**Background**

A utility is renewing small indoor substations. Each needs a row of two metal-enclosed medium-voltage feeder panels that share one busbar. Staff visit rarely, often alone, so the panels themselves must prevent a dangerous order of working.

**Goals**

- Carry 630 A at 12 kV, 50 Hz. Break 20 kA and withstand a 50 kA peak and a 75 kV impulse.
- Isolate each breaker from busbar and cable with gaps that can be seen from outside, and earth the outgoing cable.
- Make a wrong order of tripping, isolating, earthing and opening doors mechanically impossible.
- Need no more than 250 N by hand for any switching operation on the isolating and earthing gear.
- Be ready to close again within 15 s of closing, and work by hand when the auxiliary supply fails.
- Allow tripping and closing by hand while the high-voltage compartments stay locked.

**Constraints**

- Row: at most 2.1 m wide, 1.2 m deep over handles and 2.45 m high. It is worked from the front; a free aisle of 1 m runs behind it.
- Each lift at most 600 kg.
- Indoors, up to 40 °C, no forced cooling, IP3X. Gas from an internal fault must leave away from the operator.
- Power cables, 32 mm across, rise from a trench and end in lugs with two M12 holes 40 mm apart. The station earth joins a standard 40 mm bar end at the right of the row. Control supply is 220 V DC; lighting is 230 V AC.
- 200 rows a year, at a factory cost of about €18,000 a row.
- The maker is a sheet-metal and switchgear shop. The steelwork can't carry press tools of its own, and a welded cabinet is too large for the shop's machines.

**Design reasoning**

## What 12 kV and 20 kA ask for

For a 75 kV impulse I keep 125 mm of air round bare live metal. Busbars of 50 x 6 mm copper carry 630 / 300 = 2.1 A/mm².

The widest bare items are the clamp bolts through the switch blades: 61 mm over head and shank. With 125 mm of air they need a pitch of at least 186 mm. I take 210 mm, which leaves 149 mm between them. Two 900 mm panels then keep a column at the left for the operating gear.

A complete row would weigh about a tonne, over the 600 kg lift. So each panel has its own frame and lifting threads, and six M8 bolts join the two. For transport the row is parted again.

## Two visible gaps round one breaker

| Choice | Option | Result |
|---|---|---|
| Isolation | Breaker on a withdrawable truck | Needs 125 mm of gap and about 40 mm of contact travel. That takes the 1.08 m depth to about 1.25 m, and the contacts must line up in an unmachined frame. Rejected |
| | **Fixed breaker, a switch above and below** | Fits; each switch is aligned in its own small frame |
| Upper switch | Hinged knife in the busbar room | Post 140, upright blade 300 and air 125 make 565 mm, against 376 mm between deck and busbars. The row would grow to about 2.39 m, which is allowed, but three more bushings must pass the deck. Rejected |
| | **Rotor set in the deck** | Carries the current through the deck and closes it |
| Sequence | Exchanged keys | A spare key defeats them. Rejected |
| | **Slide, slotted hubs and hooks** | Mostly flat laser-cut parts |

The rotor turns 64.5°. Its open blades stand 147 mm from their live tongues and rest on earthed ones. Rolled shrouds stay 4 mm from the frame, so the busbar room remains closed.

The lower knife has three places: closed, open at 42° and earthed at 83°. Open, it is 136 mm from the jaw and 141 mm from the earth tongue. A window in each high-voltage door looks toward its switch.

## A lever that can only go in one order

Two hubs take the same 500 mm lever. A 12 mm gate pin runs in slots in both. The lower hub must stop at "open" before the pin can cross to its inner lane, and only that crossing frees the upper hub. Once the upper hub is fully down, the lower one can go on to earth.

The selector moves a toothed slide 15 mm a step. Working and maintenance lock the hubs; the middle place frees them. The slide's bolt can't leave the working place until an arm on the breaker's main shaft has swung clear. Its last step releases both doors. A tab makes the breaker door open first, and a pin makes it shut last.

A 750 N pull on a locked lever stresses a slide tooth to an estimated 380 MPa. Mild steel would yield, so the slide is 8 mm wear plate.

For lever effort, the rotor has twelve contact faces at up to 200 N. With a friction of 0.25 and a radius of 0.215 m they take 129 N m. The linkage turns the rotor about 0.7° per degree of hub in the contacts, so the hand needs 129 x 0.7 / 0.5 = 180 N. Leaving the detent, which holds 13 N m, takes another 13 / 0.5 = 26 N: 206 N in all.

## Closing fast on stored energy

Bought vacuum interrupters have an 11 mm gap, and the drive adds 3.5 mm of wipe. Each contact spring gives 1760 N closed. Three of them on 90 mm levers, plus a 400 N opening spring at 150 mm, load the main shaft with about 540 N m. The trip latch, 70 mm out, therefore holds about 7.7 kN. It swings on needle bearings so that a small coil can release it.

A motor stretches the closing spring through 17:52 gears. At 25 rpm the cam shaft takes 60 / (25 x 17/52) = 7.3 s a turn. A socket behind the hatch charges it by hand in seven strokes. The same hatch gives access to the trip and close buttons while the doors stay locked.

## Pieces at 400 panels a year

The cost aim and the ban on press tools decide the steelwork: sawn tube, and sheet that is laser-cut and folded. Bearing seats are bored only in the small welded frames; the lower switch has slotted feet to suit the cabinet. Each resin part occurs at least three times a row, 600 a year, which justifies its mould.

| Pieces | Material | Process and what it asks |
|---|---|---|
| Posts, rails | S235 tube 60 x 30 x 2 | Sawn, drilled, jig-welded, powder coated |
| Beams | S235 channel | Sawn, drilled or tapped |
| Doors, covers | DC01, mostly 2 mm | Laser, folded; bends with reliefs |
| Breaker case, interlock plates | S235, S355 | Laser, tapped; bearing seats bored after welding |
| Rotor carrier, shrouds | Stainless 304 | Laser, rolled; no magnetic ring round one phase |
| Forked levers | 42CrMo4 | Investment cast, bores finished |
| Cam, latches, their shafts | 16MnCr5 | Cut or turned, case-hardened, ground |
| Blades, tongues | Copper | Laser, silver plated |
| Busbars, links | Copper flat | Sawn, bent, tinned at joints |
| Earth spurs | Copper | Laser, tinned at joints |
| Insulators, pole shells | Epoxy | Cast, mostly round their metal |
| Window frames | ABS | Injection moulded with draft |

Interrupters, motor, coils, dashpot, needle bearings, arresters, post and sensing insulators, earthing balls, relay, meters, locks and hinges are bought.

## Gas to the rear, heat through the skin

Each panel has three rear flaps, each over a 610 x 290 mm opening: 0.53 m² in all for the breaker and cable rooms. A fourth, in the roof, serves the busbar room. Nylon screws break along one edge, and steel screws hold the other. The aisle behind must stay free.

An estimated 600 W leaves through about 14 m² of skin: 43 W/m², or roughly 8 K at 5.5 W/m²K. That average calls for no fan, but it doesn't show the hottest contacts: a temperature-rise test at 630 A must, and any that run too hot need more copper or contact force.

## Building from the inside out

1. Weld and coat the frame with its deck, beams and relay room.
2. Build both switches, the breaker and the interlock on the bench.
3. Fit the upper switch, lower switch, drive rods, arresters and transformers, then the breaker and most copper links.
4. Fit the interlock and couple the rods.
5. Fit the partition, bolt the panels together, and thread in the busbars and earth bar. Push the earth spurs in from the front. On site they go in after the floor anchors, as each spur covers one.
6. Equip the relay rooms, hang the doors, then close roof, rear and ends.

## Verdict on each target

| Target | Verdict |
|---|---|
| 630 A, up to 40 °C | To be tested; busbars at 2.1 A/mm² |
| 20 kA, 50 kA peak | To be tested |
| 75 kV impulse | To be tested; open switch gaps 136 mm or more |
| Visible isolation, earthed cable | Each phase has an earthing knife. The view is to be tested: the middle arrester stands behind the lower window |
| Forced order | Missed: the layout forces the order within the panel, but nothing yet bars earthing a cable that is live from its far end; each interlock to be tried on every row |
| Hand force 250 N | To be tested; 206 N calculated |
| Ready in 15 s, and by hand | 7.3 s calculated, to be timed; seven hand strokes |
| Buttons with doors locked | Met, through the hatch |
| 2.1 x 1.2 x 2.45 m | Met: 1.88 x 1.08 x 2.20 m, with earth terminal and handles |
| 600 kg a lift | About 500 kg estimated; to be weighed |
| IP3X | To be tested |
| Gas away from operator | To be tested; flaps face rear and roof |
| Cable, earth and control connections | Met: two 13.5 mm holes 40 mm apart, 40 mm bar end, 220 V DC and 230 V AC circuits |
| 200 rows a year without press tools | Met for the steelwork, which is sawn, laser-cut, folded and rolled; the shop hours for 200 rows are still to be added up |
| €18,000 | Not costed: prices of bought parts, material and labour must be summed before release; folded steelwork, bought interrupters and a knife without snap action serve it |

Some weak spots remain. The earthing knife can't safely close onto a live cable, so staff must read the live display first. A magnet lock must also bar the lower hub's step to earth until a display with a release contact finds all three phases dead; both must also run from a battery that staff bring, so that the cable can still be earthed when the control supply fails. Still to be worked out are a place for the lock beside the hub and a pin that stops only this step: a 750 N pull on the lever loads it with 750 x 0.5 / 0.07 = 5.4 kN at the hub's rim. In maintenance the breaker and transformers lie between earthed contacts but aren't earthed themselves, so they need portable earths. Each phase has a fixed 25 mm ball for their clamps on both sides of the breaker, 0.36 m and 0.70 m behind the open door, with 133 mm of air left. The stick reaches the rear balls over the breaker's case, through the 160 mm between the links; this is to be tried with the clamps that staff use. The leads' earthed ends go on two balls outside the doors, on a spur of the earth bar, so that a forgotten lead keeps the doors from shutting. I claim no internal-arc class. An arc test at 20 kA must show that the doors hold, with their windows and the lamps snapped into them; whatever gives way needs more locking points or a firmer fixing. The foam door seals serve only against dust. The trip button needs an estimated 50 N, which is stiff for a finger. It meets the latch only 39 mm above the axle; it must press higher up, with a longer stroke, or get a head broad enough for the palm.

The magnet lock and the display that frees it are still missing from the model below. They, the costing, the arc test and the other tests still open above hold up its release.

design.py (build123d, millimetres) builds the pieces and their assembly, and ends with product, the parts list, where each made piece names the folder of its shop programs. Its other words: bodies: what moves as one, the first standing still; joins: how the copies of a body hold; joints: a tree, each at 0 in the pose drawn; stops: copies that meet at the end of a range; loops: pins that close a linkage; couples: gears, screws, belts and cables; followers: pushed along until they touch; springs: their two ends; order: each copy with the way it comes from, and how far; show: about six seconds of the product at work; stands: false if it is held, hung or bolted down; mounted: what a wall, door or bench holds; yearly: how many are made in a year; spec: the ratings, loads, sizes and flows of such a product; drives: what moves each axis; harnesses: wires and cables with their ends, holds and runs, cut to length. Part 1 of 9:

FILE: design.py
"""Fixed 12 kV metal-enclosed switchgear: two like feeder panels on one busbar.

Places are given for the left panel: x from its left side, y back from the frame's front, z up from the floor.
"""
from math import acos, atan2, cos, degrees, dist, radians, sin, sqrt

from build123d import *


# ---------------------------------------------------------------- sizes: frame and covers
PANELS = (0, 1)
WIDTH, DEPTH, HEIGHT = 900, 1000, 2200
MIDDLE = WIDTH / 2
SHEET, CORNER_GAP = 2, 0.2
FRAME_TOP = 2180
MEMBER, MEMBER_DEEP, TUBE_WALL, RAIL_WALL = 60, 30, 2, 2.5
CLEAR_X, CLEAR_Y = WIDTH - 2 * MEMBER_DEEP, DEPTH - 2 * MEMBER
SIDE_RAIL_Z = (0, 625, 1638, FRAME_TOP - MEMBER)  # lower edges
FRONT_RAIL_Z = (0, 655, 1523, 2100)
MULLION_X, MULLION_WIDE = 150, 55
JOINING_Z, SOCKET_HOLE = ((130, 780, 1470), (130, 1400, 2050)), 22  # M8 from panel to panel, front and rear
WELD_NUT = (14, 6.5)  # square weld nut M8, DIN 928
ANCHORS = [(x, y) for x in (80, WIDTH - 80) for y in (90, DEPTH - 90)]  # for M12
COVER_RECESS, COVER_GAP, COVER_FLANGE = 8, 1, 14
COVER_SCREW = (35, 20)  # from the corners of the opening
COVER_STRIP = 35  # welded along the rails
PILOT = {2.9: 2.4, 4.2: 3.2, 6.3: 5}  # holes for tapping screws
PITCH, TAP_DRILL = {4: 0.7, 5: 0.8, 6: 1, 8: 1.25, 10: 1.5, 12: 1.75, 14: 1, 16: 2, 20: 1.5, 22: 1.5}, {4: 3.3, 5: 4.2, 6: 5, 8: 6.8, 10: 8.5, 12: 10.2, 14: 13, 16: 14, 20: 18.5, 22: 20.5}
CLEARANCE = {4: 4.5, 5: 5.5, 6: 6.6, 8: 9, 10: 11, 12: 13.5}  # holes for bolts, ISO 273 medium
REAR_COVERS = ((5, 654), (656, 1667), (1669, 2178))
REAR_SCREW_Z = ((80, 580), (730, 1160, 1590), (1740, 2100))
LIFTING_Y, LIFTING_BOSS, LIFTING_THREAD = (160, 840), 20, 25  # eye bolts M12, DIN 580, stand in for the roof's screws in transport
CAP_DEEP = 100
FLAP_Y, FLAP, FLAP_LAP, FLAP_THICK = 760, (660, 340), 25, 1  # pressure relief
FLAP_SCREW_X, FLAP_SCREW_D, FLAP_HOLE_D = (-220, 220), (6.3, 2.9), (7, 3.4)  # steel and nylon; the nylon ones break at about 4 kPa
REAR_FLAP_Z = ((400,), (860, 1460))  # in the lower and middle rear cover, for the cable and breaker room
HEADER_HIGH, HEADER_BOLTS, HEADER_SOCKET_HOLE = 70, [(150, 2145), (750, 2145)], 18
RELAY_ROOM_Y, RELAY_ROOM_Z = 190, (1581, 2160)
DECK_THICK = 3
DECK_Z = SIDE_RAIL_Z[2] - DECK_THICK  # underside

# ---------------------------------------------------------------- sizes: front, as (left, right, bottom, top) or (x, z)
PROUD, DOOR_GAP, HATCH_DEEP = 22, 1.5, 20
RELAY_DOOR = (12, 888, 1562, 2127)
BREAKER_DOOR = (186, 888, 694, 1544)
CABLE_DOOR = (186, 888, 35, 676)
HATCH = (378, 694, 764, 1108)
LOWER_STRIP, INTERLOCK_FACE, UPPER_STRIP = (12, 174, 35, 951), (12, 174, 952, 1335), (12, 174, 1336, 1544)
DOOR_SWING, HINGE_OFFSET, HINGE_SUNK = 110, 5.5, 3
DOOR_HINGE, HATCH_HINGE, HINGE_CAP = 42, 30, 2
PEG, PEG_X, PEG_GAP = (6.4, 16, 20), (420, 810), 2  # bore, outside, length; under the rail above, they keep a shut door from being lifted
HINGE_Z = {"relay door": (1660, 2030), "breaker door": (795, 1445), "cable door": (125, 588), "hatch": (828, 1044)}
LOCKS = {"relay door": (87, 1842), "breaker door": (230, 1237), "cable door": (230, 338), "hatch": (658, 936)}
STIFFENER_X = {"relay door": 140, "breaker door": 300, "cable door": 300}
BOND_STUDS = {"relay door": (835, 1760), "breaker door": (845, 1120), "cable door": (845, 580)}
TONGUE_THICK, TONGUE_REACH = 3, 37
KEY_CYLINDER_D, KEY_SLOT = 12, (2, 7, 15)
METER, METER_CUT, METERS = 120, 112, [(259, 1932), (641, 1932)]
RELAY, RELAY_CUT, RELAY_AT = (140, 228), (122, 208), (MIDDLE, 1924)
DISPLAY, DISPLAY_CUT, DISPLAY_AT = (112, 74), (102, 64), (690, 1739)
DEVICE_X, DEVICE_Z = [257 + 77 * k for k in range(5)], (1737, 1657)
TEST_LINKS = [(x, DEVICE_Z[0] - 7) for x in DEVICE_X[:2]]
TEST_LINK_PITCH = 30
LAMPS = {colour: (x, DEVICE_Z[0]) for colour, x in zip(("White", "Green", "Red"), DEVICE_X[2:])}
MOTOR_SWITCH_AT, CONTROL_SWITCH_AT = (DEVICE_X[1], DEVICE_Z[1]), (DEVICE_X[3], DEVICE_Z[1])
METER_DEEP, METER_TERMINAL_X, RELAY_DEEP, RELAY_STRIP_X, DISPLAY_DEEP = 45, 9, 110, 35, 60  # behind the door's face
HEAD_DEEP, CONTACTS_DEEP, TEST_LINK_DEEP, LAMP_BOX_DEEP = 42, 62, 20, 30
DEVICE_HOLE = 22.5  # 22 mm hole, IEC 60947-5-1
HEAD_HIGH, LENS_THREAD = 5, 20  # a lens screws into its collar
WINDOW, WINDOW_VIEW, PANE = (220, 140), (184, 100), (192, 108, 4)
WINDOW_HIGH, WINDOW_WALL, WINDOW_RIB, WINDOW_ROOT, DRAFT = 10, 2.5, 1.5, 0.6, 1
WINDOW_SCREWS = [(x, y) for x in (-90, 90) for y in (-62, 62)]
WINDOWS = {"breaker door": (537, 1396), "cable door": (537, 530)}
LAMP_BOX, LAMP_BOX_CUT = (84, 112), (70, 96)
LAMP_BOXES = {"breaker door": (787, 1398), "cable door": (787, 530)}
NAMEPLATE, NAMEPLATE_THICK, NAMEPLATE_AT = (120, 80), 1, (540, 1223)
NAMEPLATE_RIVETS = [(x, y) for x in (-54, 54) for y in (-34, 34)]
HATCH_LAP = 17
HATCH_WINDOW, HATCH_WINDOW_AT = (206, 266, 28), (523, 936)  # over the glazing strip: wide, high, corner radius
DOOR_HOOK_X, CABLE_HOOK_X, DOOR_TAB_X, TAB_WIDE = 211, 250, 325, 240
HOOK_THICK, TAB_THICK, STIFFENER_THICK, GASKET_THICK, HATCH_PANE_THICK = 4, 1.2, 1.5, 1, 3
SEAL_WIDE, SEAL_HIGH = 15, 25  # a shut door squeezes it by a fifth

# ---------------------------------------------------------------- sizes: interlock; pairs of an axis along x are (y, z)
CHASSIS_THICK = 5
CHASSIS_Y = SHEET - PROUD
CHASSIS_BACK = CHASSIS_Y + CHASSIS_THICK
CHASSIS_BOLTS = [(17, 1040), (17, 1290)]  # into the mullion
CHEEK_BOLTS, POST_PAD_THICK, POST_PAD_RIM = [(102, 1212), (102, 1272)], 10, 14  # into a pad on the left post
FACE_SCREWS = [(x, z) for x in (31, 130) for z in (1117, 1307)]
LEGEND, LEGEND_THICK, LEGEND_AT = (90, 16), 0.8, (88, 1322)
HUB_AXIS, HUB_D, HUB_WIDE, HUB_X, HUB_SWING = (18, 1242), 140, 26, (38, 76), 90
HUB_ISOLATED = 45  # the lower switch stands open here, and earths the cable at the end of the swing
HUB_EDGE, HUB_SOCKET = 3, 36
HUB_AXLE_D, HUB_SPIGOT_D = 16, 40
GATE_PIN_D, GATE_ANGLE, GATE_R, GATE_PLAY = 12, 110, (52, 38), 0.2  # radii with the disconnector closed and open
DETENT_D, DETENT_LONG, DETENT_BALL, DETENT_STROKE, DETENT_SEAT = 20, 30, 12, 4.5, (10.5, 3)  # 100 N on a flank of 61 degrees holds 13 N m; seat: diameter, depth
BRIDGE_Z, BRIDGE_REAR, DETENT_TRACK = (71, 81), 16, 16  # from the axle, and from a hub's left face
CHEEK_X, CHEEK_THICK = (32.5, 114), 5
CRANK_R, ROTOR_CRANK_R, CRANK_THICK, DISC_R = 100, 150, 8, 29
HUB_CRANK_ANGLE = (-90, -25)  # upper and lower switch, closed
SELECTOR_AT, SELECTOR_STEP, SELECTOR_PIN_R, INDEX_R, INDEX_LIFT = (55, 1060), 30, 30, 60, 6
SLIDE_STEP = SELECTOR_PIN_R * sin(radians(SELECTOR_STEP))
SLIDE_THICK, SLIDE_TOP, TOOTH_TOP, HALF_NOTCH = 8, 1175.5, 1188, 14.5  # 750 N on the lever bends a tooth with 380 MPa
TEETH = ((15, 21), (51, 59), (89, 97))  # x in the working position; in the isolating one they clear the hubs by 2
GUIDE_Z, GUIDE_BOLT_X, GUIDE_D, GUIDE_HEAD_D, GUIDE_NECK, GUIDE_LONG = 1146, (57, 86), 12, 20, SLIDE_THICK + 0.2, 13
BOLT_Y, BOLT_Z, BOLT_END, BOLT_SCREW_X = (13.5, 18.5), (966, 988), 225, (44, 58)  # door bolt and breaker block
BOLT_JOGGLE_X, BOLT_APRON_X, BOLT_PLAY, HOOK_LONG = 72, 160, 0.2, 10
CABLE_BOLT_X, CABLE_BOLT_Y, CABLE_BOLT_SCREW_Z = (161, 187), MEMBER_DEEP + 1, (920, 948)  # its stem, its face behind the middle rail, and its screws in the door bolt
CABLE_BOLT_JOGGLE_Z, CABLE_BOLT_ARM_Z = (770, 800), (662, 702)
CABLE_BOLT_BIT, CABLE_BOLT_END, CABLE_HOOK_CATCH = (227, 272), 620, 13  # x of the bit in the working position; 750 N on the door bends it with 130 MPa
PAWL_Z, PAWL_D, PAWL_STROKE, PAWL_BODY = 983, 8, 18, (16, 60)  # body: thread, length
PAWL_BRACKET_X, PAWL_BRACKET_Y, PAWL_BRACKET_THICK, PAWL_BRACKET_HIGH = (185, 223), 58, 5, 44
DOOR_PIN_AT, DOOR_PIN_D, DOOR_PIN_LONG, DOOR_PIN_HEAD, DOOR_PIN_LIFT = (216, 15), 10, 95, (25, 12), 14  # head: diameter, height
DOOR_PIN_BORE, DOOR_PIN_NOSE = 10.5, 1.5
CLEVIS_SLOT, CLEVIS_REACH, ROD_D, ROD_ENGAGED, ROD_THREAD = 64, 88, 16, 20, 45  # the longer rod buckles at 11.6 kN and carries 1.7

# ---------------------------------------------------------------- sizes: main circuit, all
PHASE_MID, PHASE_PITCH = 525, 210
PHASE_STEPS = (-PHASE_PITCH, 0, PHASE_PITCH)
PHASE_X = [PHASE_MID + step for step in PHASE_STEPS]
BAR_WIDE, BAR_THICK, BAR_EDGE, BAR_BEND = 50, 6, 2, 2  # drawn flats with rounded edges; bends of two thicknesses on the centre line
BRAZE_GAP = 0.1
BAR_HOLE, BAR_END, BAR_HOLE_PITCH = 13.5, 20, 40  # bar end 50, DIN 43673
POST_HIGH, INSERT_D, INSERT_LONG, INSERT_THREAD, INSERT_WAIST, TANG_LONG = 140, 22, 34, 24, (19, 12, 18), 30  # waist: diameter, from, to
BUSBAR_Y, BUSBAR_POST_X = (350, 560, 770), 420
BUSBAR_Z = RELAY_ROOM_Z[1] - POST_HIGH - BAR_THICK / 2
WALL_BUSHING_HOLE, WALL_BUSHING_SCREWS = 104, [(a, b) for a in (-50, 50) for b in (-50, 50)]
PAD_THICK, PAD_TOE, PAD_HOLE, TANG_WIDE = 12, -50, 54, 24  # from the post's axis
JAW_THICK, BLADE_WIDE, BLADE_THICK, BLADE_HOLE, BLADE_SPRING_LONG = 10, 40, 5, 10.1, 21  # each lock nut is set to this length of its spring
LEAD_IN = ((2.8, 0), (0.8, 2), (0, 10))  # under a tongue's face, from its edge: a nose that finds the gap, then a ramp of 1 in 10 that spreads the blades
POST_PIN_LONG, KEY_PLAY = 20, 0.1  # a pin beside the foot's insert keeps a contact post from turning
SENSOR_PIN, SENSOR_SCREW_X, HINGE_PAD = (8, 20), (-18, 18), (60, 60)  # pin: diameter, place
SPACER = (10.5, 16, 9)  # bore, outside, length: open blades close by 1; closed ones stay clear of it, even when a fault current bows them
SWITCH_HALF, SWITCH_PLATE, SWITCH_SHAFT_D = 305, 5, 25
PIN_D, SHAFT_PLAY, DOWEL_GRIP = 10, 0.06, 0.02  # shafts and pins are so much under their bores; dowel holes are reamed so much under
ROTOR_AXIS, ROTOR_POST, ROTOR_SEAT, ROTOR_CRANK_ANGLE = (575, DECK_Z - 30), 120, 35, -61
ROTOR_FRAME_HALF, ROTOR_BOLT = 190, (SWITCH_HALF + 22, 150)
ROTOR_TIP, ROTOR_CLAMP, CARRIER_WIDE, CARRIER_THICK = 235, 188, 119, 10
DRUM_R, DRUM_END, SHROUD_ARC = 61, 7, (-42, 30)  # at every angle the shrouds stay 4 from the frame
BLADE_ROOT, BLADE_ROOM = 45, (28, 48, 5)  # the blades are cast in only this far from the axis; their free ends yield with 30 N/mm
OUTRIGGER_X, OUTRIGGER_Y, OUTRIGGER_HIGH = 105, (35, 130, 165), 48  # third bearing, beside the crank
BUSHING_HALF, JAW_BUSHING_ENDS, BUSHING_HOLE, BUSHING_FLANGE = 170, (-155, 200), 86, 12
BUSHING_SEAT, BUSHING_BOLTS = 11.5, [(-40, -32), (40, 32)]
BEAM_HIGH, BEAM_FLANGE, BEAM_THICK, BEAM_HOLE = 90, 45, 6, 25
BEAM_Z = SIDE_RAIL_Z[1]
BEAM_Y = (195, 365, 905)  # webs
KNIFE_SHAFT, KNIFE_ARM, KNIFE_ARM_ANGLE, KNIFE_CRANK_ANGLE = (540, 650), 100, 15, 250
KNIFE_HINGE, KNIFE_REACH, KNIFE_PIN, KNIFE_PIN_ANGLE = (490, 425), 280, 100, 25
KNIFE_POST_Y, KNIFE_BOLT_X = 430, SWITCH_HALF - 28
JAW_Y = KNIFE_HINGE[0] + KNIFE_REACH
JAW_BUSHING_Z = BEAM_Z + SWITCH_PLATE - BUSHING_SEAT
JAW_ROD_D, JAW_ROD_Z, JAW_ROD_END, JAW_LONG, JAW_PALM_THICK, JAW_PALM_LONG = 35, (395, 865), 5, 60, 12, 45
PALM_Z, CABLE_Y, CABLE_D, STRAP_BOLT = (420, 500), 290, 32, (252, 486)  # 370 from the cleat to the lug's first hole
ARRESTER_HIGH, ARRESTER_THREAD, SENSOR_CORE = 190, 20, 30
CT_BASE_Y, CT_Z, CT_BODY, CT_TERMINAL, CT_BAR_DEEP = 940, 1100, (150, 250, 200), 80, 80
CT_PHASES = (0, 2)  # the outer phases only, as the star point is not earthed
CT_BOLTS, CT_EAR = [(x, z) for x in (-55, 55) for z in (-140, 140)], 18
CT_FACE_Y = CT_BASE_Y - CT_BODY[2] - 2
CT_CORE, CT_WINDING = (76, 110, 50), 4  # bore, outside, high; build of the secondary
CT_PRIMARY_AMPS, CT_SECONDARY_AMPS = 600, 5
FLOOR_THICK, FLOOR_BEAM_Z = 3, (30, 95)
GLAND_PLATE, GLAND_HOLE = (560, 130, 3), 56
GLAND_SCREWS = [(x, y) for x in (-268, 268) for y in (-50, 10)]
CLEAT_Z, CLEAT_HALF = 52, 25
EARTH_WIDE, EARTH_THICK, EARTH_Y, EARTH_BOLT_X = 40, 5, 185, (200, 840)
EARTH_LEAD_HIGH = 46
EARTH_TERMINAL = 80  # the bar stands so far out of the right end for the station's earth: bar end 40, DIN 43673
EARTH_SPUR_X, SPUR_BALL = 100, (30, -48)  # for portable earths, beside the doors; balls: half their pitch, y
EARTH_BALL = (25, 32, 25)  # diameter, height of its middle, length of its M12 thread

# ---------------------------------------------------------------- sizes: stock channels and angles as back, legs and wall
BEAM, REAR_BEAM = (BEAM_HIGH, BEAM_FLANGE, BEAM_THICK), (MEMBER, MEMBER_DEEP, BEAM_THICK)
FLOOR_BEAM, BUSBAR_BEAM = (FLOOR_BEAM_Z[1] - FLOOR_BEAM_Z[0], 40, FLOOR_THICK), (60, FRAME_TOP - RELAY_ROOM_Z[1], 3)
POST_BEARER, ROTOR_CHANNEL, ROTOR_ANGLE = (80, 30, SWITCH_PLATE), (2 * (DECK_Z - ROTOR_AXIS[1]), 35, SWITCH_PLATE), (130, 60, SWITCH_PLATE)

# ---------------------------------------------------------------- sizes: vacuum breaker
BREAKER_Z = BEAM_Z + BEAM_HIGH
CASE_X, CASE_SIDE, CASE_SHEET, POLE_DECK_THICK = (245, 805), 5, 4, 8  # between the side plates
CASE_Y, CASE_TOP, POLE_DECK_Z = (24, 215, 420), 1200, 830  # front, back wall, rear of the pole deck
INNER_X, INNER_THICK = (420, 628), 6
TRIP_X, CLOSE_X, OPENING_X = 467, 587, 775
BUTTON_Z, FLAG_Z, COUNTER_Z, COIL_Z, LATCH_SPRING_Z = 934, 885, 835, 975, 950
FASCIA_SCREWS = [(40, 760), (40, 1165)]
FASCIA_COLLAR, COLLAR_RIM, SIGHT_PANE_THICK = (332, 340, 40), 16, 1
FOOT_WIDE, FOOT_HOLE = 38, 26  # from the inner face of the side
FOOT_X, FOOT_Y = (CASE_X[0] - FOOT_HOLE, CASE_X[1] + FOOT_HOLE), [y - BEAM_HOLE for y in BEAM_Y[:2]]
POLE_Y, POLE_D, POLE_BORE, POLE_TOP, POLE_FLANGE = 335, 104, 80, 1315, 16
POLE_BOLTS = [(x, y) for x in (-56, 56) for y in (-56, 56)]
TERMINAL_Z, TERMINAL_HIGH, TERMINAL_REACH, SLIDING_CONTACT = (995, 1270), 30, 95, (28, 20)
BOTTLE_D, BOTTLE_HIGH, STEM_D, STEM_HOLE, STEM_OUT = 68, 165, 22, 22.5, 35
BOTTLE_TOP = TERMINAL_Z[1] - TERMINAL_HIGH / 2
PULL_ROD_Z, SPRING_TOP_Z = (842, 965), 835
GAP, WIPE = 11, 3.5
WIPE_PIN_D, WIPE_HEAD, SEAT_D, SEAT_SPIGOT = 16, (32, 8), 40, (22, 14)  # head: across flats, thick; spigot: diameter, length
SPRING_CAP, CAP_THREAD = (32, 4), 14  # across flats, thick
WIPE_STUD, WIPE_BORE = (10, 120), 10.5  # thread, length; the wipe pin is set on it by 2.5 either way, 0.25 for each flat of its head
STUD_LONG, RELIEF_WIDE, TANG_END, TANG_HOLE = 20, 3, 6, (8, -16)  # hole: diameter, place
MAIN_SHAFT, MAIN_SHAFT_D, NOSE_D = (245, 770), 30, 24
NOSE = (POLE_Y, MAIN_SHAFT[1] + (GAP + WIPE) / 2)
MAIN_SWING = 2 * degrees(atan2(NOSE[1] - MAIN_SHAFT[1], NOSE[0] - MAIN_SHAFT[0]))
LEVER_HUB_WIDE, LEVER_THICK, COLLAR_THICK = 18, 6, 6
CAM_SHAFT, CAM_BASE, CAM_LATCHED, CAM_PEAK, CAM_TAIL = (95, 850), 29, 55, 57.5, 54.5  # radii; the peak leaves the trip latch 1.2 to drop into
CAM_RISE, CAM_DWELL_END, CAM_DROP = (10, 95), 128, 145  # degrees from charged; after the dwell a flat sets the load down on the latch
CAM_ROLLER_D, LATCH_ROLLER_D, STOP_ROLLER_R = 30, 20, 45
CAM_ROLLER, LATCH_ROLLER = (CAM_SHAFT[0], CAM_SHAFT[1] - CAM_LATCHED - CAM_ROLLER_D / 2), (175, 775)
OVERTRAVEL = degrees((CAM_PEAK - CAM_LATCHED) / (MAIN_SHAFT[0] - CAM_ROLLER[0]))  # of the main shaft, past latched
LATCH_AXIS, LATCH_THICK, LATCH_HALF, LATCH_SWING = (LATCH_ROLLER[0], CAM_SHAFT[1] + STOP_ROLLER_R), 10, 8, 15
LATCH_AXLE_D, NEEDLE_CUP_D, LATCH_HUB_D, LATCH_TUBE, LATCH_FLOAT = 20, 26, 42, (25, 2), 0.25  # tube: diameter, wall
NEEDLE_CUP_LONG, LATCH_SLEEVE, LATCH_BEARER_X = 20, (32, 36), 508  # the trip latch props 7.7 kN, midway between plate and bearer; sleeve: seat, flange
RACE_UNDER, NEEDLES_OVER = 0.01, 0.03  # a raceway is ground to h6; the needles of a pressed-in cup stand on F8
CAM_CUP_D, CAM_CUP_LONG, ROLLER_CLUTCH_LONG, HOUSING_D, HOUSING_LONG, HOUSING_OUT = 32, 12, 30, 45, 14, 4  # the housings stand so far out of the plates
FLYWHEEL_X, FLYWHEEL_D, FLYWHEEL_THICK = 522, 130, 25  # holds the contacts to 1 m/s, and gives the trip latch its time
HAND_X, HAND_ANGLE, HAND_SWING, HAND_SOCKET, HAND_REACH = 440, 205, 30, (18, 3), 85  # charging by hand, 7 strokes; socket: diameter, wall
HAND_LEVER_LONG, HAND_LEVER_TIP = 330, (11.8, 66)  # 120 N at its grip; tip: diameter, length
PUMP_RELAY, PUMP_RELAY_AT, PUMP_RELAY_EAR, PUMP_RELAY_SCREW_X = (36, 50, 40), (685, 1160), 2, (-25, 25)  # anti-pumping relay: wide, high, deep
UNDERCUT = 1  # wide, and half as deep
COIL_PLATE_Y, COIL_PLATE_THICK, COIL_D = 135, 4, 36
BUTTON_D, BUTTON_HIGH, BUTTON_FLANGE, BUTTON_STEM, BUTTON_ROUND = 22, 13, (25, 10), (8, 6), 2
BLOCK_X, BLOCK_Y, BLOCK_Z, BLOCK_SPIGOT = (206, 730), (34.5, 39.5), (912, 920.5, 929), 40  # the bar that blocks the close button
MODULE, PINION_TEETH, WHEEL_TEETH, GEAR_X, GEAR_WIDE = 2, 17, 52, 400.5, 15
MOTOR_AXIS, MOTOR_X = (CAM_SHAFT[0], CAM_SHAFT[1] + MODULE * (PINION_TEETH + WHEEL_TEETH) / 2), 385
MOTOR_D, MOTOR_OFFSET, MOTOR_SHAFT_D, PRESS_GRIP = 62, 12, 12, 0.03
KEY_WIDE, KEY_TOP, KEYWAY_TOP = 4, 7.5, 7.8  # parallel key 4 x 4, DIN 6885, from the motor's axis
MOTOR_SCREWS = [(a, b) for a in (-28, 28) for b in (-10, 34)]
SPRING_CRANK_R, SPRING_CRANK_ANGLE, SPRING_CRANK_X, CLOSING_X = 25, -105, 638.5, 693  # charged, 15 degrees past dead centre: 12 N m against 4 of friction
SPRING_CRANK_THICK, CRANK_PIN_SEAT, CRANK_PIN_RIM = 26, 14, 20
SPRING_ANCHOR, HOOK_PIN_D, ROLLER_PIN_D = (CAM_SHAFT[0], 1130), 16, 12
BLOCK_ARM_X = BOLT_END + 3  # 5 from the pawl bracket and from the fascia

# ---------------------------------------------------------------- sizes: position switches
SWITCH_CASE, SWITCH_NOSE, SWITCH_BUSH, SWITCH_NUT = (49, 26, 30), 13, (14, 14), (17, 3)  # bush: thread, length; nut: across flats, thick
PLUNGER_D, PLUNGER_OUT, PLUNGER_STROKE = 8, 21, 6
LUG_REACH, LUG_THICK, DASHPOT_LUG_Z, DASHPOT_LUG_THICK = 19, 5, 23, 10
LUG_HOLE = SWITCH_BUSH[0] + 0.2
AUXILIARY_AT, LIMIT_Y, LIMIT_PRESSED = (OPENING_X + 12, 135), 109, 2
BOLT_NOTCH, INTERLOCK_LIFT = (14, 4), 3

# ---------------------------------------------------------------- sizes: coil springs as wire, outside, active coils and free length
COILS = {
    "Blade spring": (2.5, 16, 4, 26),  # 200 N; a fault current draws the twin blades together and adds to it
    "Block spring": (1.2, 13, 16, 95),  # 16 N, and 40 N pushed home
    "Contact spring": (6, 35, 3, 49.5),  # 1760 N closed, 1130 N at the first touch
    "Closing spring": (8, 50, 21, 252),  # 2040 N charged, 68 J a stroke
    "Opening spring": (3.5, 26, 50, 219.5),  # 400 N with the breaker closed
    "Latch spring": (1.3, 14.4, 7, 39),  # 21 N
}

# ---------------------------------------------------------------- sizes: relay room
DIN_RAIL_Z, DIN_RAIL_LONG, DIN_SCREW_X = 1730, 500, (-225, 225)
DUCT_Z, DUCT_WIDE, DUCT_DEEP, DUCT_WALL, DUCT_SCREW_X = 1630, 40, 60, 2, (-200, 200)
DUCT_SLOT, DUCT_PITCH, DUCT_GROOVE, LID_WALL = (12, 50), 25, (0.7, 2, 4), 1.2  # groove: depth, from and to under the rim
STRIP_WAYS, TERMINAL_PITCH, STRIP_HIGH, MCB_WIDE, MCB_HIGH, END_STOP_WIDE, ROW_X = 36, 6.2, 48, 35.6, 85, 9, 263
LOOM_HOLES, LOOM_HOLE_D = [(150, 74), (830, 82)], 32  # (x, y) in the floor of the relay room
LEVER_LONG, LEVER_D, LEVER_Z, LEVER_CLIP_X, LEVER_CLIP_HOLE = 500, 16, 2090, (300, 540), 6.5

# ---------------------------------------------------------------- sizes: where the looms are tied
TIE_BAR, TIE_WIDE, TIE_STAND, TIE_FOOT = (640, 95), 15, 20, 18
TIE_BAR_X, DOOR_LOOM_Z, WALL_LOOM_Z = 490, 1795, 1850
LOOM_RAIL, LOOM_RAIL_Y, RAIL_BOND_Z = (25, 3), 100, {"breaker door": 1120, "cable door": 780}
RISER, RISER_Y, RISER_TOE, RISER_TIE_Z = (40, 4), 93, 20, range(165, 1550, 138)  # for the station's control cable; wide, thick
GLAND_AT, GLAND_FLATS, GLAND_HIGH, GLAND_THREAD, CONTROL_CABLE_D = (LOOM_HOLES[0][0], 65), 24, 26, 6, 10.8
WELD_TAB = 30  # of loom rail and riser, under the relay room
TIE_HOLE, TIE_PITCH = 5, 14  # for cable ties
LUG_RING, STUD_FLANGE = 0.8, 1  # thickness of a ring terminal, and of the weld stud's flange under it
LAMP_TERMINALS_AT, LAMP_TAIL_AT, LAMP_TAIL = (27, 30), (27, -30), (10, 3, 47, 30)  # a bridge that relieves the lamp's leads; wide, thick, reach behind the door's face, long
TIE_LUG, TIE_LUG_Y, TIE_LUG_Z = (20, 20, 3), 50, (690, 470)  # keep the lower lamp's lead at the post, 150 from the arrester's live end; reach, high, thick
RAIL_TIE_Y = (138, 220, 310, 450, 595, 735, 880)  # clear of the beams
MULLION_TIE_Y, MULLION_TIE_Z = 22, (1490, 1370, 1250, 1130)
SENSOR_LOOM_Z, SENSOR_TIE_X = 688, [PHASE_X[2] + 35 - k * PHASE_PITCH / 2 for k in range(5)]
CT_LOOM_Z, CT_TIE_X = 936, (820, 645, 525, 405)
DRIVE_LOOM_Z, DRIVE_TIE_X, AUXILIARY_TIE, SOCKET_TIE = 1060, (735, 685, 615, 495, 355), (775, 980), (775, 1110)
PLATE_TIE, COUNTER_TIES = (150, 1030), [(60, 1000), (60, 930)]


# ---------------------------------------------------------------- geometry of the linkages
def polar(centre, radius, angle):
    return centre[0] + radius * cos(radians(angle)), centre[1] + radius * sin(radians(angle))


def heading(a, b):
    return degrees(atan2(b[1] - a[1], b[0] - a[0]))


def less(point, origin):
    return point[0] - origin[0], point[1] - origin[1]


def centre_of(field):
    return (field[0] + field[1]) / 2, (field[2] + field[3]) / 2


def size_of(field):
    return field[1] - field[0], field[3] - field[2]


def four_bar(driver, driven, turn):
    """How far the driven crank turns; a crank is (axis, radius, angle as drawn)."""
    rod_long = dist(polar(*driver), polar(*driven))
    pin = polar(driver[0], driver[1], driver[2] + turn)
    axis, radius, angle = driven
    spread = degrees(acos((radius**2 + dist(pin, axis) ** 2 - rod_long**2) / (2 * radius * dist(pin, axis))))
    before = heading(axis, polar(*driver))
    side = 1 if sin(radians(angle - before)) > 0 else -1
    return (heading(axis, pin) + side * spread - angle + 180) % 360 - 180


O = (0, 0)
UPPER_DRIVE = (HUB_AXIS, CRANK_R, HUB_CRANK_ANGLE[0]), (ROTOR_AXIS, ROTOR_CRANK_R, ROTOR_CRANK_ANGLE)
LOWER_DRIVE = (HUB_AXIS, CRANK_R, HUB_CRANK_ANGLE[1]), (KNIFE_SHAFT, CRANK_R, KNIFE_CRANK_ANGLE)
KNIFE_DRIVE = (KNIFE_SHAFT, KNIFE_ARM, KNIFE_ARM_ANGLE), (KNIFE_HINGE, KNIFE_PIN, KNIFE_PIN_ANGLE)
# In its contacts the rotor turns 0.7 and the knife 0.9 degrees for one of the hub: under 200 N on the lever at a friction of 0.25.
ROTOR_SWING = four_bar(*UPPER_DRIVE, HUB_SWING)
KNIFE_SHAFT_SWING = four_bar(*LOWER_DRIVE, HUB_SWING)
KNIFE_SWING = four_bar(*KNIFE_DRIVE, KNIFE_SHAFT_SWING)
EARTH_JAW = tuple(round(v) for v in polar(KNIFE_HINGE, KNIFE_REACH, KNIFE_SWING))
CRANK_X = [x + HUB_WIDE for x in HUB_X]
DETENT_X = [x + DETENT_TRACK for x in HUB_X]


def pins_of(drive):
    return [polar(*crank) for crank in drive]


# ---------------------------------------------------------------- features used inside BuildPart
CUT = Mode.SUBTRACT
THROUGH = 2500


def block(x0, x1, y0, y1, z0, z1, mode=Mode.ADD):
    add(Solid.make_box(abs(x1 - x0), abs(y1 - y0), abs(z1 - z0), Plane((min(x0, x1), min(y0, y1), min(z0, z1)))), mode=mode)


def boss(d, start, end, along="z", at=(O,), mode=Mode.ADD):
    """Cylinders along an axis; at holds the other two coordinates of each, in the order x, y, z."""
    low = min(start, end)
    planes = [{"x": Plane((low, u, v), z_dir=(1, 0, 0)), "y": Plane((u, low, v), z_dir=(0, 1, 0)), "z": Plane((u, v, low))}[along] for u, v in at]
    add([Solid.make_cylinder(d / 2, abs(end - start), plane) for plane in planes], mode=mode)


def holes(d, at=(O,), along="z", start=-THROUGH, end=THROUGH):
    boss(d, start, end, along, at, CUT)


def tie_holes(spots, along="z"):
    """A pair for each cable tie, one above the other."""
    holes(TIE_HOLE, [(u, v + side * TIE_PITCH / 2) for u, v in spots for side in (-1, 1)], along)


def tapped_hole(d, long, mouth):
    """A blind thread along the z of its mouth; the tapping drill goes two pitches further."""
    add([Solid.make_cylinder(d / 2, long, mouth), Solid.make_cylinder(TAP_DRILL[d] / 2, long + 2 * PITCH[d], mouth)], mode=CUT)


def prism(sketch, start, end, along="z", mode=Mode.ADD):
    """Extrudes a sketch, whose two coordinates are the other two in the order x, y, z."""
    plane, way = {"x": (Plane.YZ.offset(start), (1, 0, 0)), "y": (Plane.XZ.offset(-start), (0, 1, 0)), "z": (Plane.XY.offset(start), (0, 0, 1))}[along]
    extrude(sketch.moved(plane.location), amount=end - start, dir=way, mode=mode)


def drafted(sketch, start, end, mode=Mode.ADD):
    """Extrudes a sketch along z; it narrows toward the end, for the mould."""
    extrude(sketch.moved(Pos(0, 0, start)), amount=end - start, dir=(0, 0, 1), taper=DRAFT, mode=mode)


def turned(profile, mode=Mode.ADD):
    """Revolves a profile of (radius, z) about z."""
    revolve(outline(profile).moved(Plane.XZ.location).faces(), Axis.Z, mode=mode)


# ---------------------------------------------------------------- sketches
def outline(points):
    """A closed outline; a third number rounds that corner."""
    area = sum(a[0] * b[1] - a[1] * b[0] for a, b in zip(points, [*points[1:], points[0]]))
    with BuildSketch() as sketch:
        Polygon(*[p[:2] for p in (points if area > 0 else points[::-1])], align=None)
        for x, y, radius in (p for p in points if len(p) > 2):
            fillet(sketch.vertices().sort_by_distance((x, y, 0))[0], radius)
    return sketch.sketch


def rectangles(wide, high, radius=0, at=(O,)):
    with BuildSketch() as sketch:
        with Locations(*at):
            RectangleRounded(wide, high, radius) if radius else Rectangle(wide, high)
    return sketch.sketch


def hexagon(across_flats, at=(O,)):
    with BuildSketch() as sketch:
        with Locations(*at):
            RegularPolygon(across_flats / 2, 6, major_radius=False)
    return sketch.sketch


def folded(line, thick):
    """The section of a strip folded along a centre line, with an inside radius of one thickness."""
    ways = [heading(a, b) for a, b in zip(line, line[1:])]
    sides = {1: [], -1: []}
    for point, before, after in zip(line, [ways[0], *ways], [*ways, ways[-1]]):
        turn = (after - before + 180) % 360 - 180
        for side, edge in sides.items():
            corner = polar(point, thick / 2 / cos(radians(turn / 2)), before + turn / 2 + 90 * side)
            edge.append((*corner, thick if turn * side > 0 else 2 * thick) if turn else corner)
    return outline(sides[1] + sides[-1][::-1])


def channel(wide, legs, thick):
    """A folded channel: its back lies on the first axis, centred; negative legs point the other way."""
    x, y = (wide - thick) / 2, thick / 2 if legs > 0 else -thick / 2
    return folded([(-x, legs), (-x, y), (x, y), (x, legs)], thick)


def stock_channel(wide, legs, wall):
    """A rolled channel: its back lies on the first axis, centred."""
    x = wide / 2
    return outline([(-x, 0), (x, 0), (x, legs), (x - wall, legs), (x - wall, wall), (wall - x, wall), (wall - x, legs), (-x, legs)])


def lever(*eyes):
    """Round eyes (centre, radius), each joined to the next by straight flanks."""
    with BuildSketch() as sketch:
        for (a, ra), (b, rb) in zip(eyes, eyes[1:]):
            way, flank = heading(a, b), degrees(acos((ra - rb) / dist(a, b)))
            with BuildLine():
                Line(polar(a, ra, way - flank), polar(b, rb, way - flank))
                ThreePointArc(polar(b, rb, way - flank), polar(b, rb, way), polar(b, rb, way + flank))
                Line(polar(b, rb, way + flank), polar(a, ra, way + flank))
                ThreePointArc(polar(a, ra, way + flank), polar(a, ra, way + 180), polar(a, ra, way - flank))
            make_face()
    return sketch.sketch


def sector(radius, start, end):
    with BuildSketch() as sketch:
        with BuildLine():
            Polyline(polar(O, radius, end), O, polar(O, radius, start))
            CenterArc(O, radius, start, end - start)
        make_face()
    return sketch.sketch


def sheds(core, tip, start, end, count):
    """The flank of a ribbed insulator as (radius, z); the ribs taper for the mould."""
    pitch = (end - start) / count
    return [(r, start + pitch * (k + part)) for k in range(count) for r, part in ((core, 0.2), (tip - 1, 0.36), (tip, 0.5), (tip - 1, 0.64), (core, 0.8))]


def tray(wide, high, deep, thick=SHEET, free=0):
    """A sheet with its face on z = 0 and four flanges toward -z that close the corners; or with two, which end short by free."""
    bend = 2 * thick
    with BuildPart() as part:
        block(-wide / 2, wide / 2, -high / 2, high / 2, -thick, 0)
        for across, long, along in ((wide, high, "y"), (high, wide, "x"))[:1 if free else 2]:
            half = long / 2 - max(free, bend + thick / 2)
            relief, inside = half + (thick if free else 2 * bend), across / 2 - bend - thick / 2
            prism(rectangles(2 * bend, 2 * bend, at=[(side * (inside + bend), 0) for side in (-1, 1)]), -relief, relief, along, CUT)
            prism(channel(across, -deep, thick), -half, half, along)
        if not free:
            for side in (-1, 1):
                block(side * wide / 2, side * (wide / 2 - thick), thick + CORNER_GAP - high / 2, high / 2 - thick - CORNER_GAP, -deep, -bend - thick / 2)
                block(thick / 2 - wide / 2, wide / 2 - thick / 2, side * high / 2, side * (high / 2 - thick), -deep, -bend - thick / 2)
    return part.part


# ---------------------------------------------------------------- standard parts
HEXAGON = {5: (8, 3.5, 4.7), 6: (10, 4, 5.2), 8: (13, 5.3, 6.8), 10: (16, 6.4, 8.4), 12: (18, 7.5, 10.8)}  # across flats, head, nut
CONICAL_WASHER = {6: (14, 1.5), 8: (18, 2), 10: (23, 2.5), 12: (29, 3)}  # outside, thickness pressed flat
CROSS_PIN = {SWITCH_SHAFT_D: (8, 40), MAIN_SHAFT_D: (10, 45)}
E_CLIP = {8: (16, 1), 9: (18.5, 1.1), 12: (23, 1.3)}  # DIN 6799 by groove: outside, thickness


def make_bolt(d, long):
    with BuildPart() as part:
        prism(hexagon(HEXAGON[d][0]), 0, HEXAGON[d][1])
        boss(d, -long, 0)
    return part.part


def make_nut(d):
    with BuildPart() as part:
        prism(hexagon(HEXAGON[d][0]), 0, HEXAGON[d][2])
        holes(d)
    return part.part


def make_rod_nut():
    with BuildPart() as part:
        prism(hexagon(24), 0, ROD_D / 2)
        holes(ROD_D)
    return part.part


def make_clamp_bolt():
    return make_bolt(10, 55)


def make_lock_nut(d):
    with BuildPart() as part:
        prism(hexagon(HEXAGON[d][0]), 0, HEXAGON[d][2])
        boss(1.5 * d, 0, 1.15 * d)
        holes(d)
    return part.part


def make_cap_screw(d, long):
    with BuildPart() as part:
        boss(1.5 * d + 1, 0, d)
        boss(d, -long, 0)
        prism(hexagon(0.8 * d), 0.45 * d, d, mode=CUT)
    return part.part


def make_button_screw(d, long):
    with BuildPart() as part:
        turned([(0, -long), (d / 2, -long), (d / 2, 0), (0.95 * d, 0), (0.95 * d, 0.55 * d, 0.45 * d), (0, 0.55 * d)])
        prism(hexagon(0.6 * d), 0.2 * d, d, mode=CUT)
    return part.part


def make_tapping_screw(d, long):
    with BuildPart() as part:
        turned([(0, -long), (0.1 * d, -long), (d / 2, 0.8 * d - long), (d / 2, 0), (0.95 * d, 0), (0.95 * d, 0.48 * d), (0.62 * d, 0.83 * d), (0, 0.83 * d)])
        block(-0.45 * d, 0.45 * d, -0.1 * d, 0.1 * d, 0.4 * d, d, CUT)
        block(-0.1 * d, 0.1 * d, -0.45 * d, 0.45 * d, 0.4 * d, d, CUT)
    return part.part


def ring(bore, outside, long):
    with BuildPart() as part:
        boss(outside, 0, long)
        holes(bore)
    return part.part


def make_washer_bolt(d, long):
    """With a captive conical washer, for joints that carry current or bear on resin."""
    outside, thick = CONICAL_WASHER[d]
    with BuildPart() as part:
        add(make_bolt(d, long).moved(Pos(0, 0, thick)))
        boss(outside, 0, thick)
    return part.part


def make_washer_nut(d):
    """With a captive conical washer, where a nut bears on copper."""
    outside, thick = CONICAL_WASHER[d]
    with BuildPart() as part:
        add(make_nut(d).moved(Pos(0, 0, thick)))
        add(ring(CLEARANCE[d], outside, thick))
    return part.part


def make_clip(groove):
    with BuildPart() as part:
        add(ring(groove, *E_CLIP[groove]))
        block(0, 2 * groove, -0.42 * groove, 0.42 * groove, 0, 2, CUT)
    return part.part


def make_dowel(d, long):
    with BuildPart() as part:
        boss(d, 0, long)
        chamfer(part.edges().filter_by(GeomType.CIRCLE), d / 10)
    return part.part


def make_spring_pin():
    d, long = CROSS_PIN[SWITCH_SHAFT_D]
    with BuildPart() as part:
        add(make_dowel(d, long))
        holes(d - 3)
        block(-0.5, 0.5, -d, 0, 0, long, CUT)
    return part.part


def make_weld_nut():
    with BuildPart() as part:
        prism(rectangles(WELD_NUT[0], WELD_NUT[0], 2), 0, WELD_NUT[1])
        holes(8)
    return part.part


def make_weld_bush():
    return ring(6, 12, PROUD - SHEET)


def make_weld_stud(d, long):
    with BuildPart() as part:
        boss(d + 1.5, 0, STUD_FLANGE)
        boss(d, 0, long)
    return part.part


def make_rivet():
    with BuildPart() as part:
        turned([(0, -4.8), (2.6, -4.8, 1.7), (2.6, -3), (1.5, -3), (1.5, 0), (2.6, 0), (2.6, 1.8, 1.7), (0, 1.8)])
    return part.part


def make_nylon_screw():
    return make_tapping_screw(FLAP_SCREW_D[1], 9.5)


# ---------------------------------------------------------------- frame
def frame_tube(long):
    """Hollow section 30 x 60 along z."""
    with BuildPart() as part:
        with BuildSketch():
            RectangleRounded(MEMBER_DEEP, MEMBER, 2 * TUBE_WALL)
            RectangleRounded(MEMBER_DEEP - 2 * TUBE_WALL, MEMBER - 2 * TUBE_WALL, TUBE_WALL, mode=CUT)
        extrude(amount=long)
    return part.part


def post(*joining):
    """The joining bolts clamp the outer wall only; a socket reaches them through the inner wall, at +x."""
    with BuildPart() as part:
        add(frame_tube(FRAME_TOP))
        holes(CLEARANCE[8], joining, "x")
        holes(SOCKET_HOLE, joining, "x", start=0)
    return part.part


def make_front_post():
    return post(*[(0, z) for z in JOINING_Z[0]])


def make_rear_post():
    with BuildPart() as part:
        add(post(*[(0, z) for z in JOINING_Z[1]]))
        holes(PILOT[6.3], [(0, z) for row in REAR_SCREW_Z for z in row], "y")
    return part.part


def make_side_rail():
    return frame_tube(CLEAR_Y)


def make_roof_rail():
    with BuildPart() as part:
        add(frame_tube(CLEAR_Y))
        holes(LIFTING_BOSS, [(0, y - MEMBER) for y in LIFTING_Y], "y")
    return part.part


def make_lifting_boss():
    """Welded into both walls of the roof rail."""
    with BuildPart() as part:
        boss(LIFTING_BOSS, 0, MEMBER)
        tapped_hole(12, LIFTING_THREAD, Plane((0, 0, MEMBER), z_dir=(0, 0, -1)))
    return part.part


def make_cross_rail():
    return frame_tube(CLEAR_X)


DOOR_PIN_HOLE = (DOOR_PIN_AT[1] - MEMBER_DEEP / 2, DOOR_PIN_AT[0] - MEMBER_DEEP)


def make_middle_rail():
    """Guides the door pin in both walls."""
    with BuildPart() as part:
        add(frame_tube(CLEAR_X))
        holes(DOOR_PIN_BORE, [DOOR_PIN_HOLE], "y")
    return part.part


def make_post_pad():
    """Welded behind the left post in a jig from the mullion; takes the rods' forces from the left cheek. Origin level with the hubs."""
    spots = [less(spot, (MEMBER, HUB_AXIS[1])) for spot in CHEEK_BOLTS]
    deep, half = [v + POST_PAD_RIM for v in spots[1]]
    with BuildPart() as part:
        prism(outline([(0, -half), (deep, -half, 6), (deep, half, 6), (0, half)]), -POST_PAD_THICK, 0, "x")
        holes(8, spots, "x")
    return part.part


HEADER_HOLES = [(z - FRONT_RAIL_Z[3] - MEMBER / 2, x - MEMBER_DEEP) for x, z in HEADER_BOLTS]


def make_header_rail():
    """A socket reaches the header's bolts through the rear wall, at +x."""
    with BuildPart() as part:
        add(frame_tube(CLEAR_X))
        holes(CLEARANCE[6], HEADER_HOLES, "x")
        holes(HEADER_SOCKET_HOLE, HEADER_HOLES, "x", start=0)
    return part.part


def mullion(bay):
    """The angle between strip and doors; the door tongues catch behind its free edge."""
    with BuildPart() as part:
        half = RAIL_WALL / 2
        prism(folded([(MULLION_WIDE, half), (half, half), (half, MEMBER_DEEP)], RAIL_WALL), 0, FRONT_RAIL_Z[bay + 1] - FRONT_RAIL_Z[bay] - MEMBER)
    return part.part


def make_lower_mullion():
    return mullion(0)


def make_upper_mullion():
    foot = FRONT_RAIL_Z[1] + MEMBER
    with BuildPart() as part:
        add(mullion(1))
        holes(9, [(y, z - foot) for y, z in CHASSIS_BOLTS], "x")
        holes(TIE_HOLE, [(MULLION_TIE_Y, z - foot) for z in MULLION_TIE_Z], "x")
        block(0, RAIL_WALL, BOLT_Y[0] - 2, MEMBER_DEEP, BOLT_Z[0] - 3 - foot, BOLT_Z[1] + 3 - foot, CUT)  # the door bolt passes here
    return part.part


def make_latch_keeper():
    with BuildPart() as part:
        prism(folded([(RAIL_WALL / 2, -25), (RAIL_WALL / 2, -RAIL_WALL / 2), (32, -RAIL_WALL / 2)], RAIL_WALL), -30, 4, "y")
    return part.part


def make_cover_strip():
    with BuildPart() as part:
        block(-CLEAR_Y / 2, CLEAR_Y / 2, 0, COVER_STRIP, -SHEET, 0)
        holes(PILOT[6.3], [(side * (CLEAR_Y / 2 - COVER_SCREW[0]), COVER_SCREW[1]) for side in (-1, 1)])
    return part.part


def make_floor():
    middle = (MIDDLE, DEPTH / 2)
    with BuildPart() as part:
        prism(rectangles(CLEAR_X, DEPTH - 2 * MEMBER_DEEP), 0, FLOOR_THICK)
        prism(rectangles(GLAND_PLATE[0] - 56, GLAND_PLATE[1] - 40, 10, [less((PHASE_MID, CABLE_Y), middle)]), 0, FLOOR_THICK, mode=CUT)
        holes(14, [less(anchor, middle) for anchor in ANCHORS])
        holes(GLAND_FLATS, [less(GLAND_AT, middle)])
        holes(5, [less((PHASE_MID + x, CABLE_Y + y), middle) for x, y in GLAND_SCREWS])
    return part.part

def make_relay_box():
    """Back wall, floor, ceiling and sides of the relay room; z points to the rear and y downward."""
    level = sum(RELAY_ROOM_Z) / 2
    with BuildPart() as part:
        add(tray(CLEAR_X, RELAY_ROOM_Z[1] - RELAY_ROOM_Z[0], RELAY_ROOM_Y - MEMBER_DEEP))
        screws = [(x, DIN_RAIL_Z) for x in DIN_SCREW_X] + [(x, DUCT_Z) for x in DUCT_SCREW_X]
        holes(PILOT[4.2], [(x, level - z) for x, z in screws])
        holes(LEVER_CLIP_HOLE, [(x - MIDDLE, level - LEVER_Z) for x in LEVER_CLIP_X])
        holes(LOOM_HOLE_D, [(x - MIDDLE, y - RELAY_ROOM_Y) for x, y in LOOM_HOLES], "y", start=0)
    return part.part


DECK_Y = (RELAY_ROOM_Y + DEPTH - MEMBER_DEEP) / 2


def make_deck():
    """Floor of the busbar room, flanges up; z points down and y to the front."""
    x, y = PHASE_MID - MIDDLE, DECK_Y - ROTOR_AXIS[0]
    with BuildPart() as part:
        add(tray(CLEAR_X, DEPTH - MEMBER_DEEP - RELAY_ROOM_Y, 28, DECK_THICK))
        prism(rectangles(2 * SWITCH_HALF + 2, 2 * ROTOR_FRAME_HALF + 2, 1.5, [(x, y)]), -DECK_THICK, 0, mode=CUT)
        holes(9, [(x + a * ROTOR_BOLT[0], y + b * ROTOR_BOLT[1]) for a in (-1, 1) for b in (-1, 1)])
    return part.part


# ---------------------------------------------------------------- covers
def side_opening(bay):
    """Height and middle of an opening in the frame's side."""
    return SIDE_RAIL_Z[bay + 1] - SIDE_RAIL_Z[bay] - MEMBER, (SIDE_RAIL_Z[bay + 1] + SIDE_RAIL_Z[bay] + MEMBER) / 2


def cover_screws(bay):
    return [(a * (CLEAR_Y / 2 - COVER_SCREW[0]), b * (side_opening(bay)[0] / 2 - COVER_SCREW[1])) for a in (-1, 1) for b in (-1, 1)]


def side_cover(bay):
    with BuildPart() as part:
        add(tray(CLEAR_Y - 2 * COVER_GAP, side_opening(bay)[0] - 2 * COVER_GAP, COVER_FLANGE, free=COVER_STRIP + 3))
        holes(7, cover_screws(bay))
    return part.part


def make_lower_end_cover():
    return side_cover(0)


def make_middle_end_cover():
    return side_cover(1)


def make_upper_end_cover():
    return side_cover(2)


def make_middle_partition():
    return side_cover(1)


def earth_slot(side):
    """The main earth bar passes here; side is 1 where the sheet's x points to the front."""
    slot = (side * (DEPTH / 2 - EARTH_Y), FLOOR_BEAM_Z[1] + EARTH_THICK / 2 - side_opening(0)[1])
    prism(rectangles(EARTH_WIDE + 4, EARTH_THICK + 4, 1.5, [slot]), -SHEET, 0, mode=CUT)


def make_lower_partition():
    with BuildPart() as part:
        add(side_cover(0))
        earth_slot(1)
    return part.part


def make_earth_end_cover():
    with BuildPart() as part:
        add(side_cover(0))
        earth_slot(-1)
    return part.part


def make_busbar_partition():
    seats = [(DEPTH / 2 - y, BUSBAR_Z - side_opening(2)[1]) for y in BUSBAR_Y]
    with BuildPart() as part:
        add(side_cover(2))
        holes(WALL_BUSHING_HOLE, seats)
        prism(rectangles(BUSBAR_Y[2] - BUSBAR_Y[0], 6, at=[seats[1]]), -SHEET, 0, mode=CUT)  # no steel ring closes round one phase
        holes(PILOT[6.3], [(x + a, y + b) for x, y in seats for a, b in WALL_BUSHING_SCREWS])
    return part.part


FLAP_SCREWS = [[(x, side * (FLAP[1] - FLAP_LAP) / 2) for x in FLAP_SCREW_X] for side in (-1, 1)]  # steel at the edge that it folds about, nylon opposite


def relief_opening(middle):
    prism(rectangles(FLAP[0] - 2 * FLAP_LAP, FLAP[1] - 2 * FLAP_LAP, 10, [(0, middle)]), -SHEET, SHEET, mode=CUT)
    for d, row in zip(FLAP_SCREW_D, FLAP_SCREWS):
        holes(PILOT[d], [(x, middle + y) for x, y in row])


def rear_cover(bay, flaps=()):
    low, high = REAR_COVERS[bay]
    with BuildPart() as part:
        prism(rectangles(WIDTH - 8, high - low, 3), -SHEET, 0)
        holes(7, [(side * (WIDTH - MEMBER_DEEP) / 2, z - (low + high) / 2) for side in (-1, 1) for z in REAR_SCREW_Z[bay]])
        for z in flaps:
            relief_opening(z - (low + high) / 2)
    return part.part


def make_lower_rear_cover():
    return rear_cover(0, REAR_FLAP_Z[0])


def make_middle_rear_cover():
    return rear_cover(1, REAR_FLAP_Z[1])


def make_upper_rear_cover():
    return rear_cover(2)


def make_roof():
    with BuildPart() as part:
        prism(rectangles(WIDTH - 1, DEPTH, 3), 0, SHEET)
        relief_opening(FLAP_Y - DEPTH / 2)
        holes(CLEARANCE[12], [(side * (WIDTH - MEMBER_DEEP) / 2, y - DEPTH / 2) for side in (-1, 1) for y in LIFTING_Y])
    return part.part


def make_relief_flap():
    with BuildPart() as part:
        prism(rectangles(*FLAP, 5), 0, FLAP_THICK)
        for d, row in zip(FLAP_HOLE_D, FLAP_SCREWS):
            holes(d, row)
    return part.part


def make_roof_cap():
    return tray(WIDTH - 1, CAP_DEEP, HEIGHT - FRAME_TOP - SHEET)


def make_header():
    return tray(WIDTH - 1, HEADER_HIGH, PROUD)


def make_lower_strip():
    """The earth spur passes through its slot."""
    slot = less((EARTH_SPUR_X, FLOOR_BEAM_Z[1] + 1.5 * EARTH_THICK), centre_of(LOWER_STRIP))
    with BuildPart() as part:
        add(tray(*size_of(LOWER_STRIP), PROUD))
        prism(rectangles(EARTH_WIDE + 4, EARTH_THICK + 4, 1.5, [slot]), -SHEET, 0, mode=CUT)
    return part.part


def make_upper_strip():
    return tray(*size_of(UPPER_STRIP), PROUD)
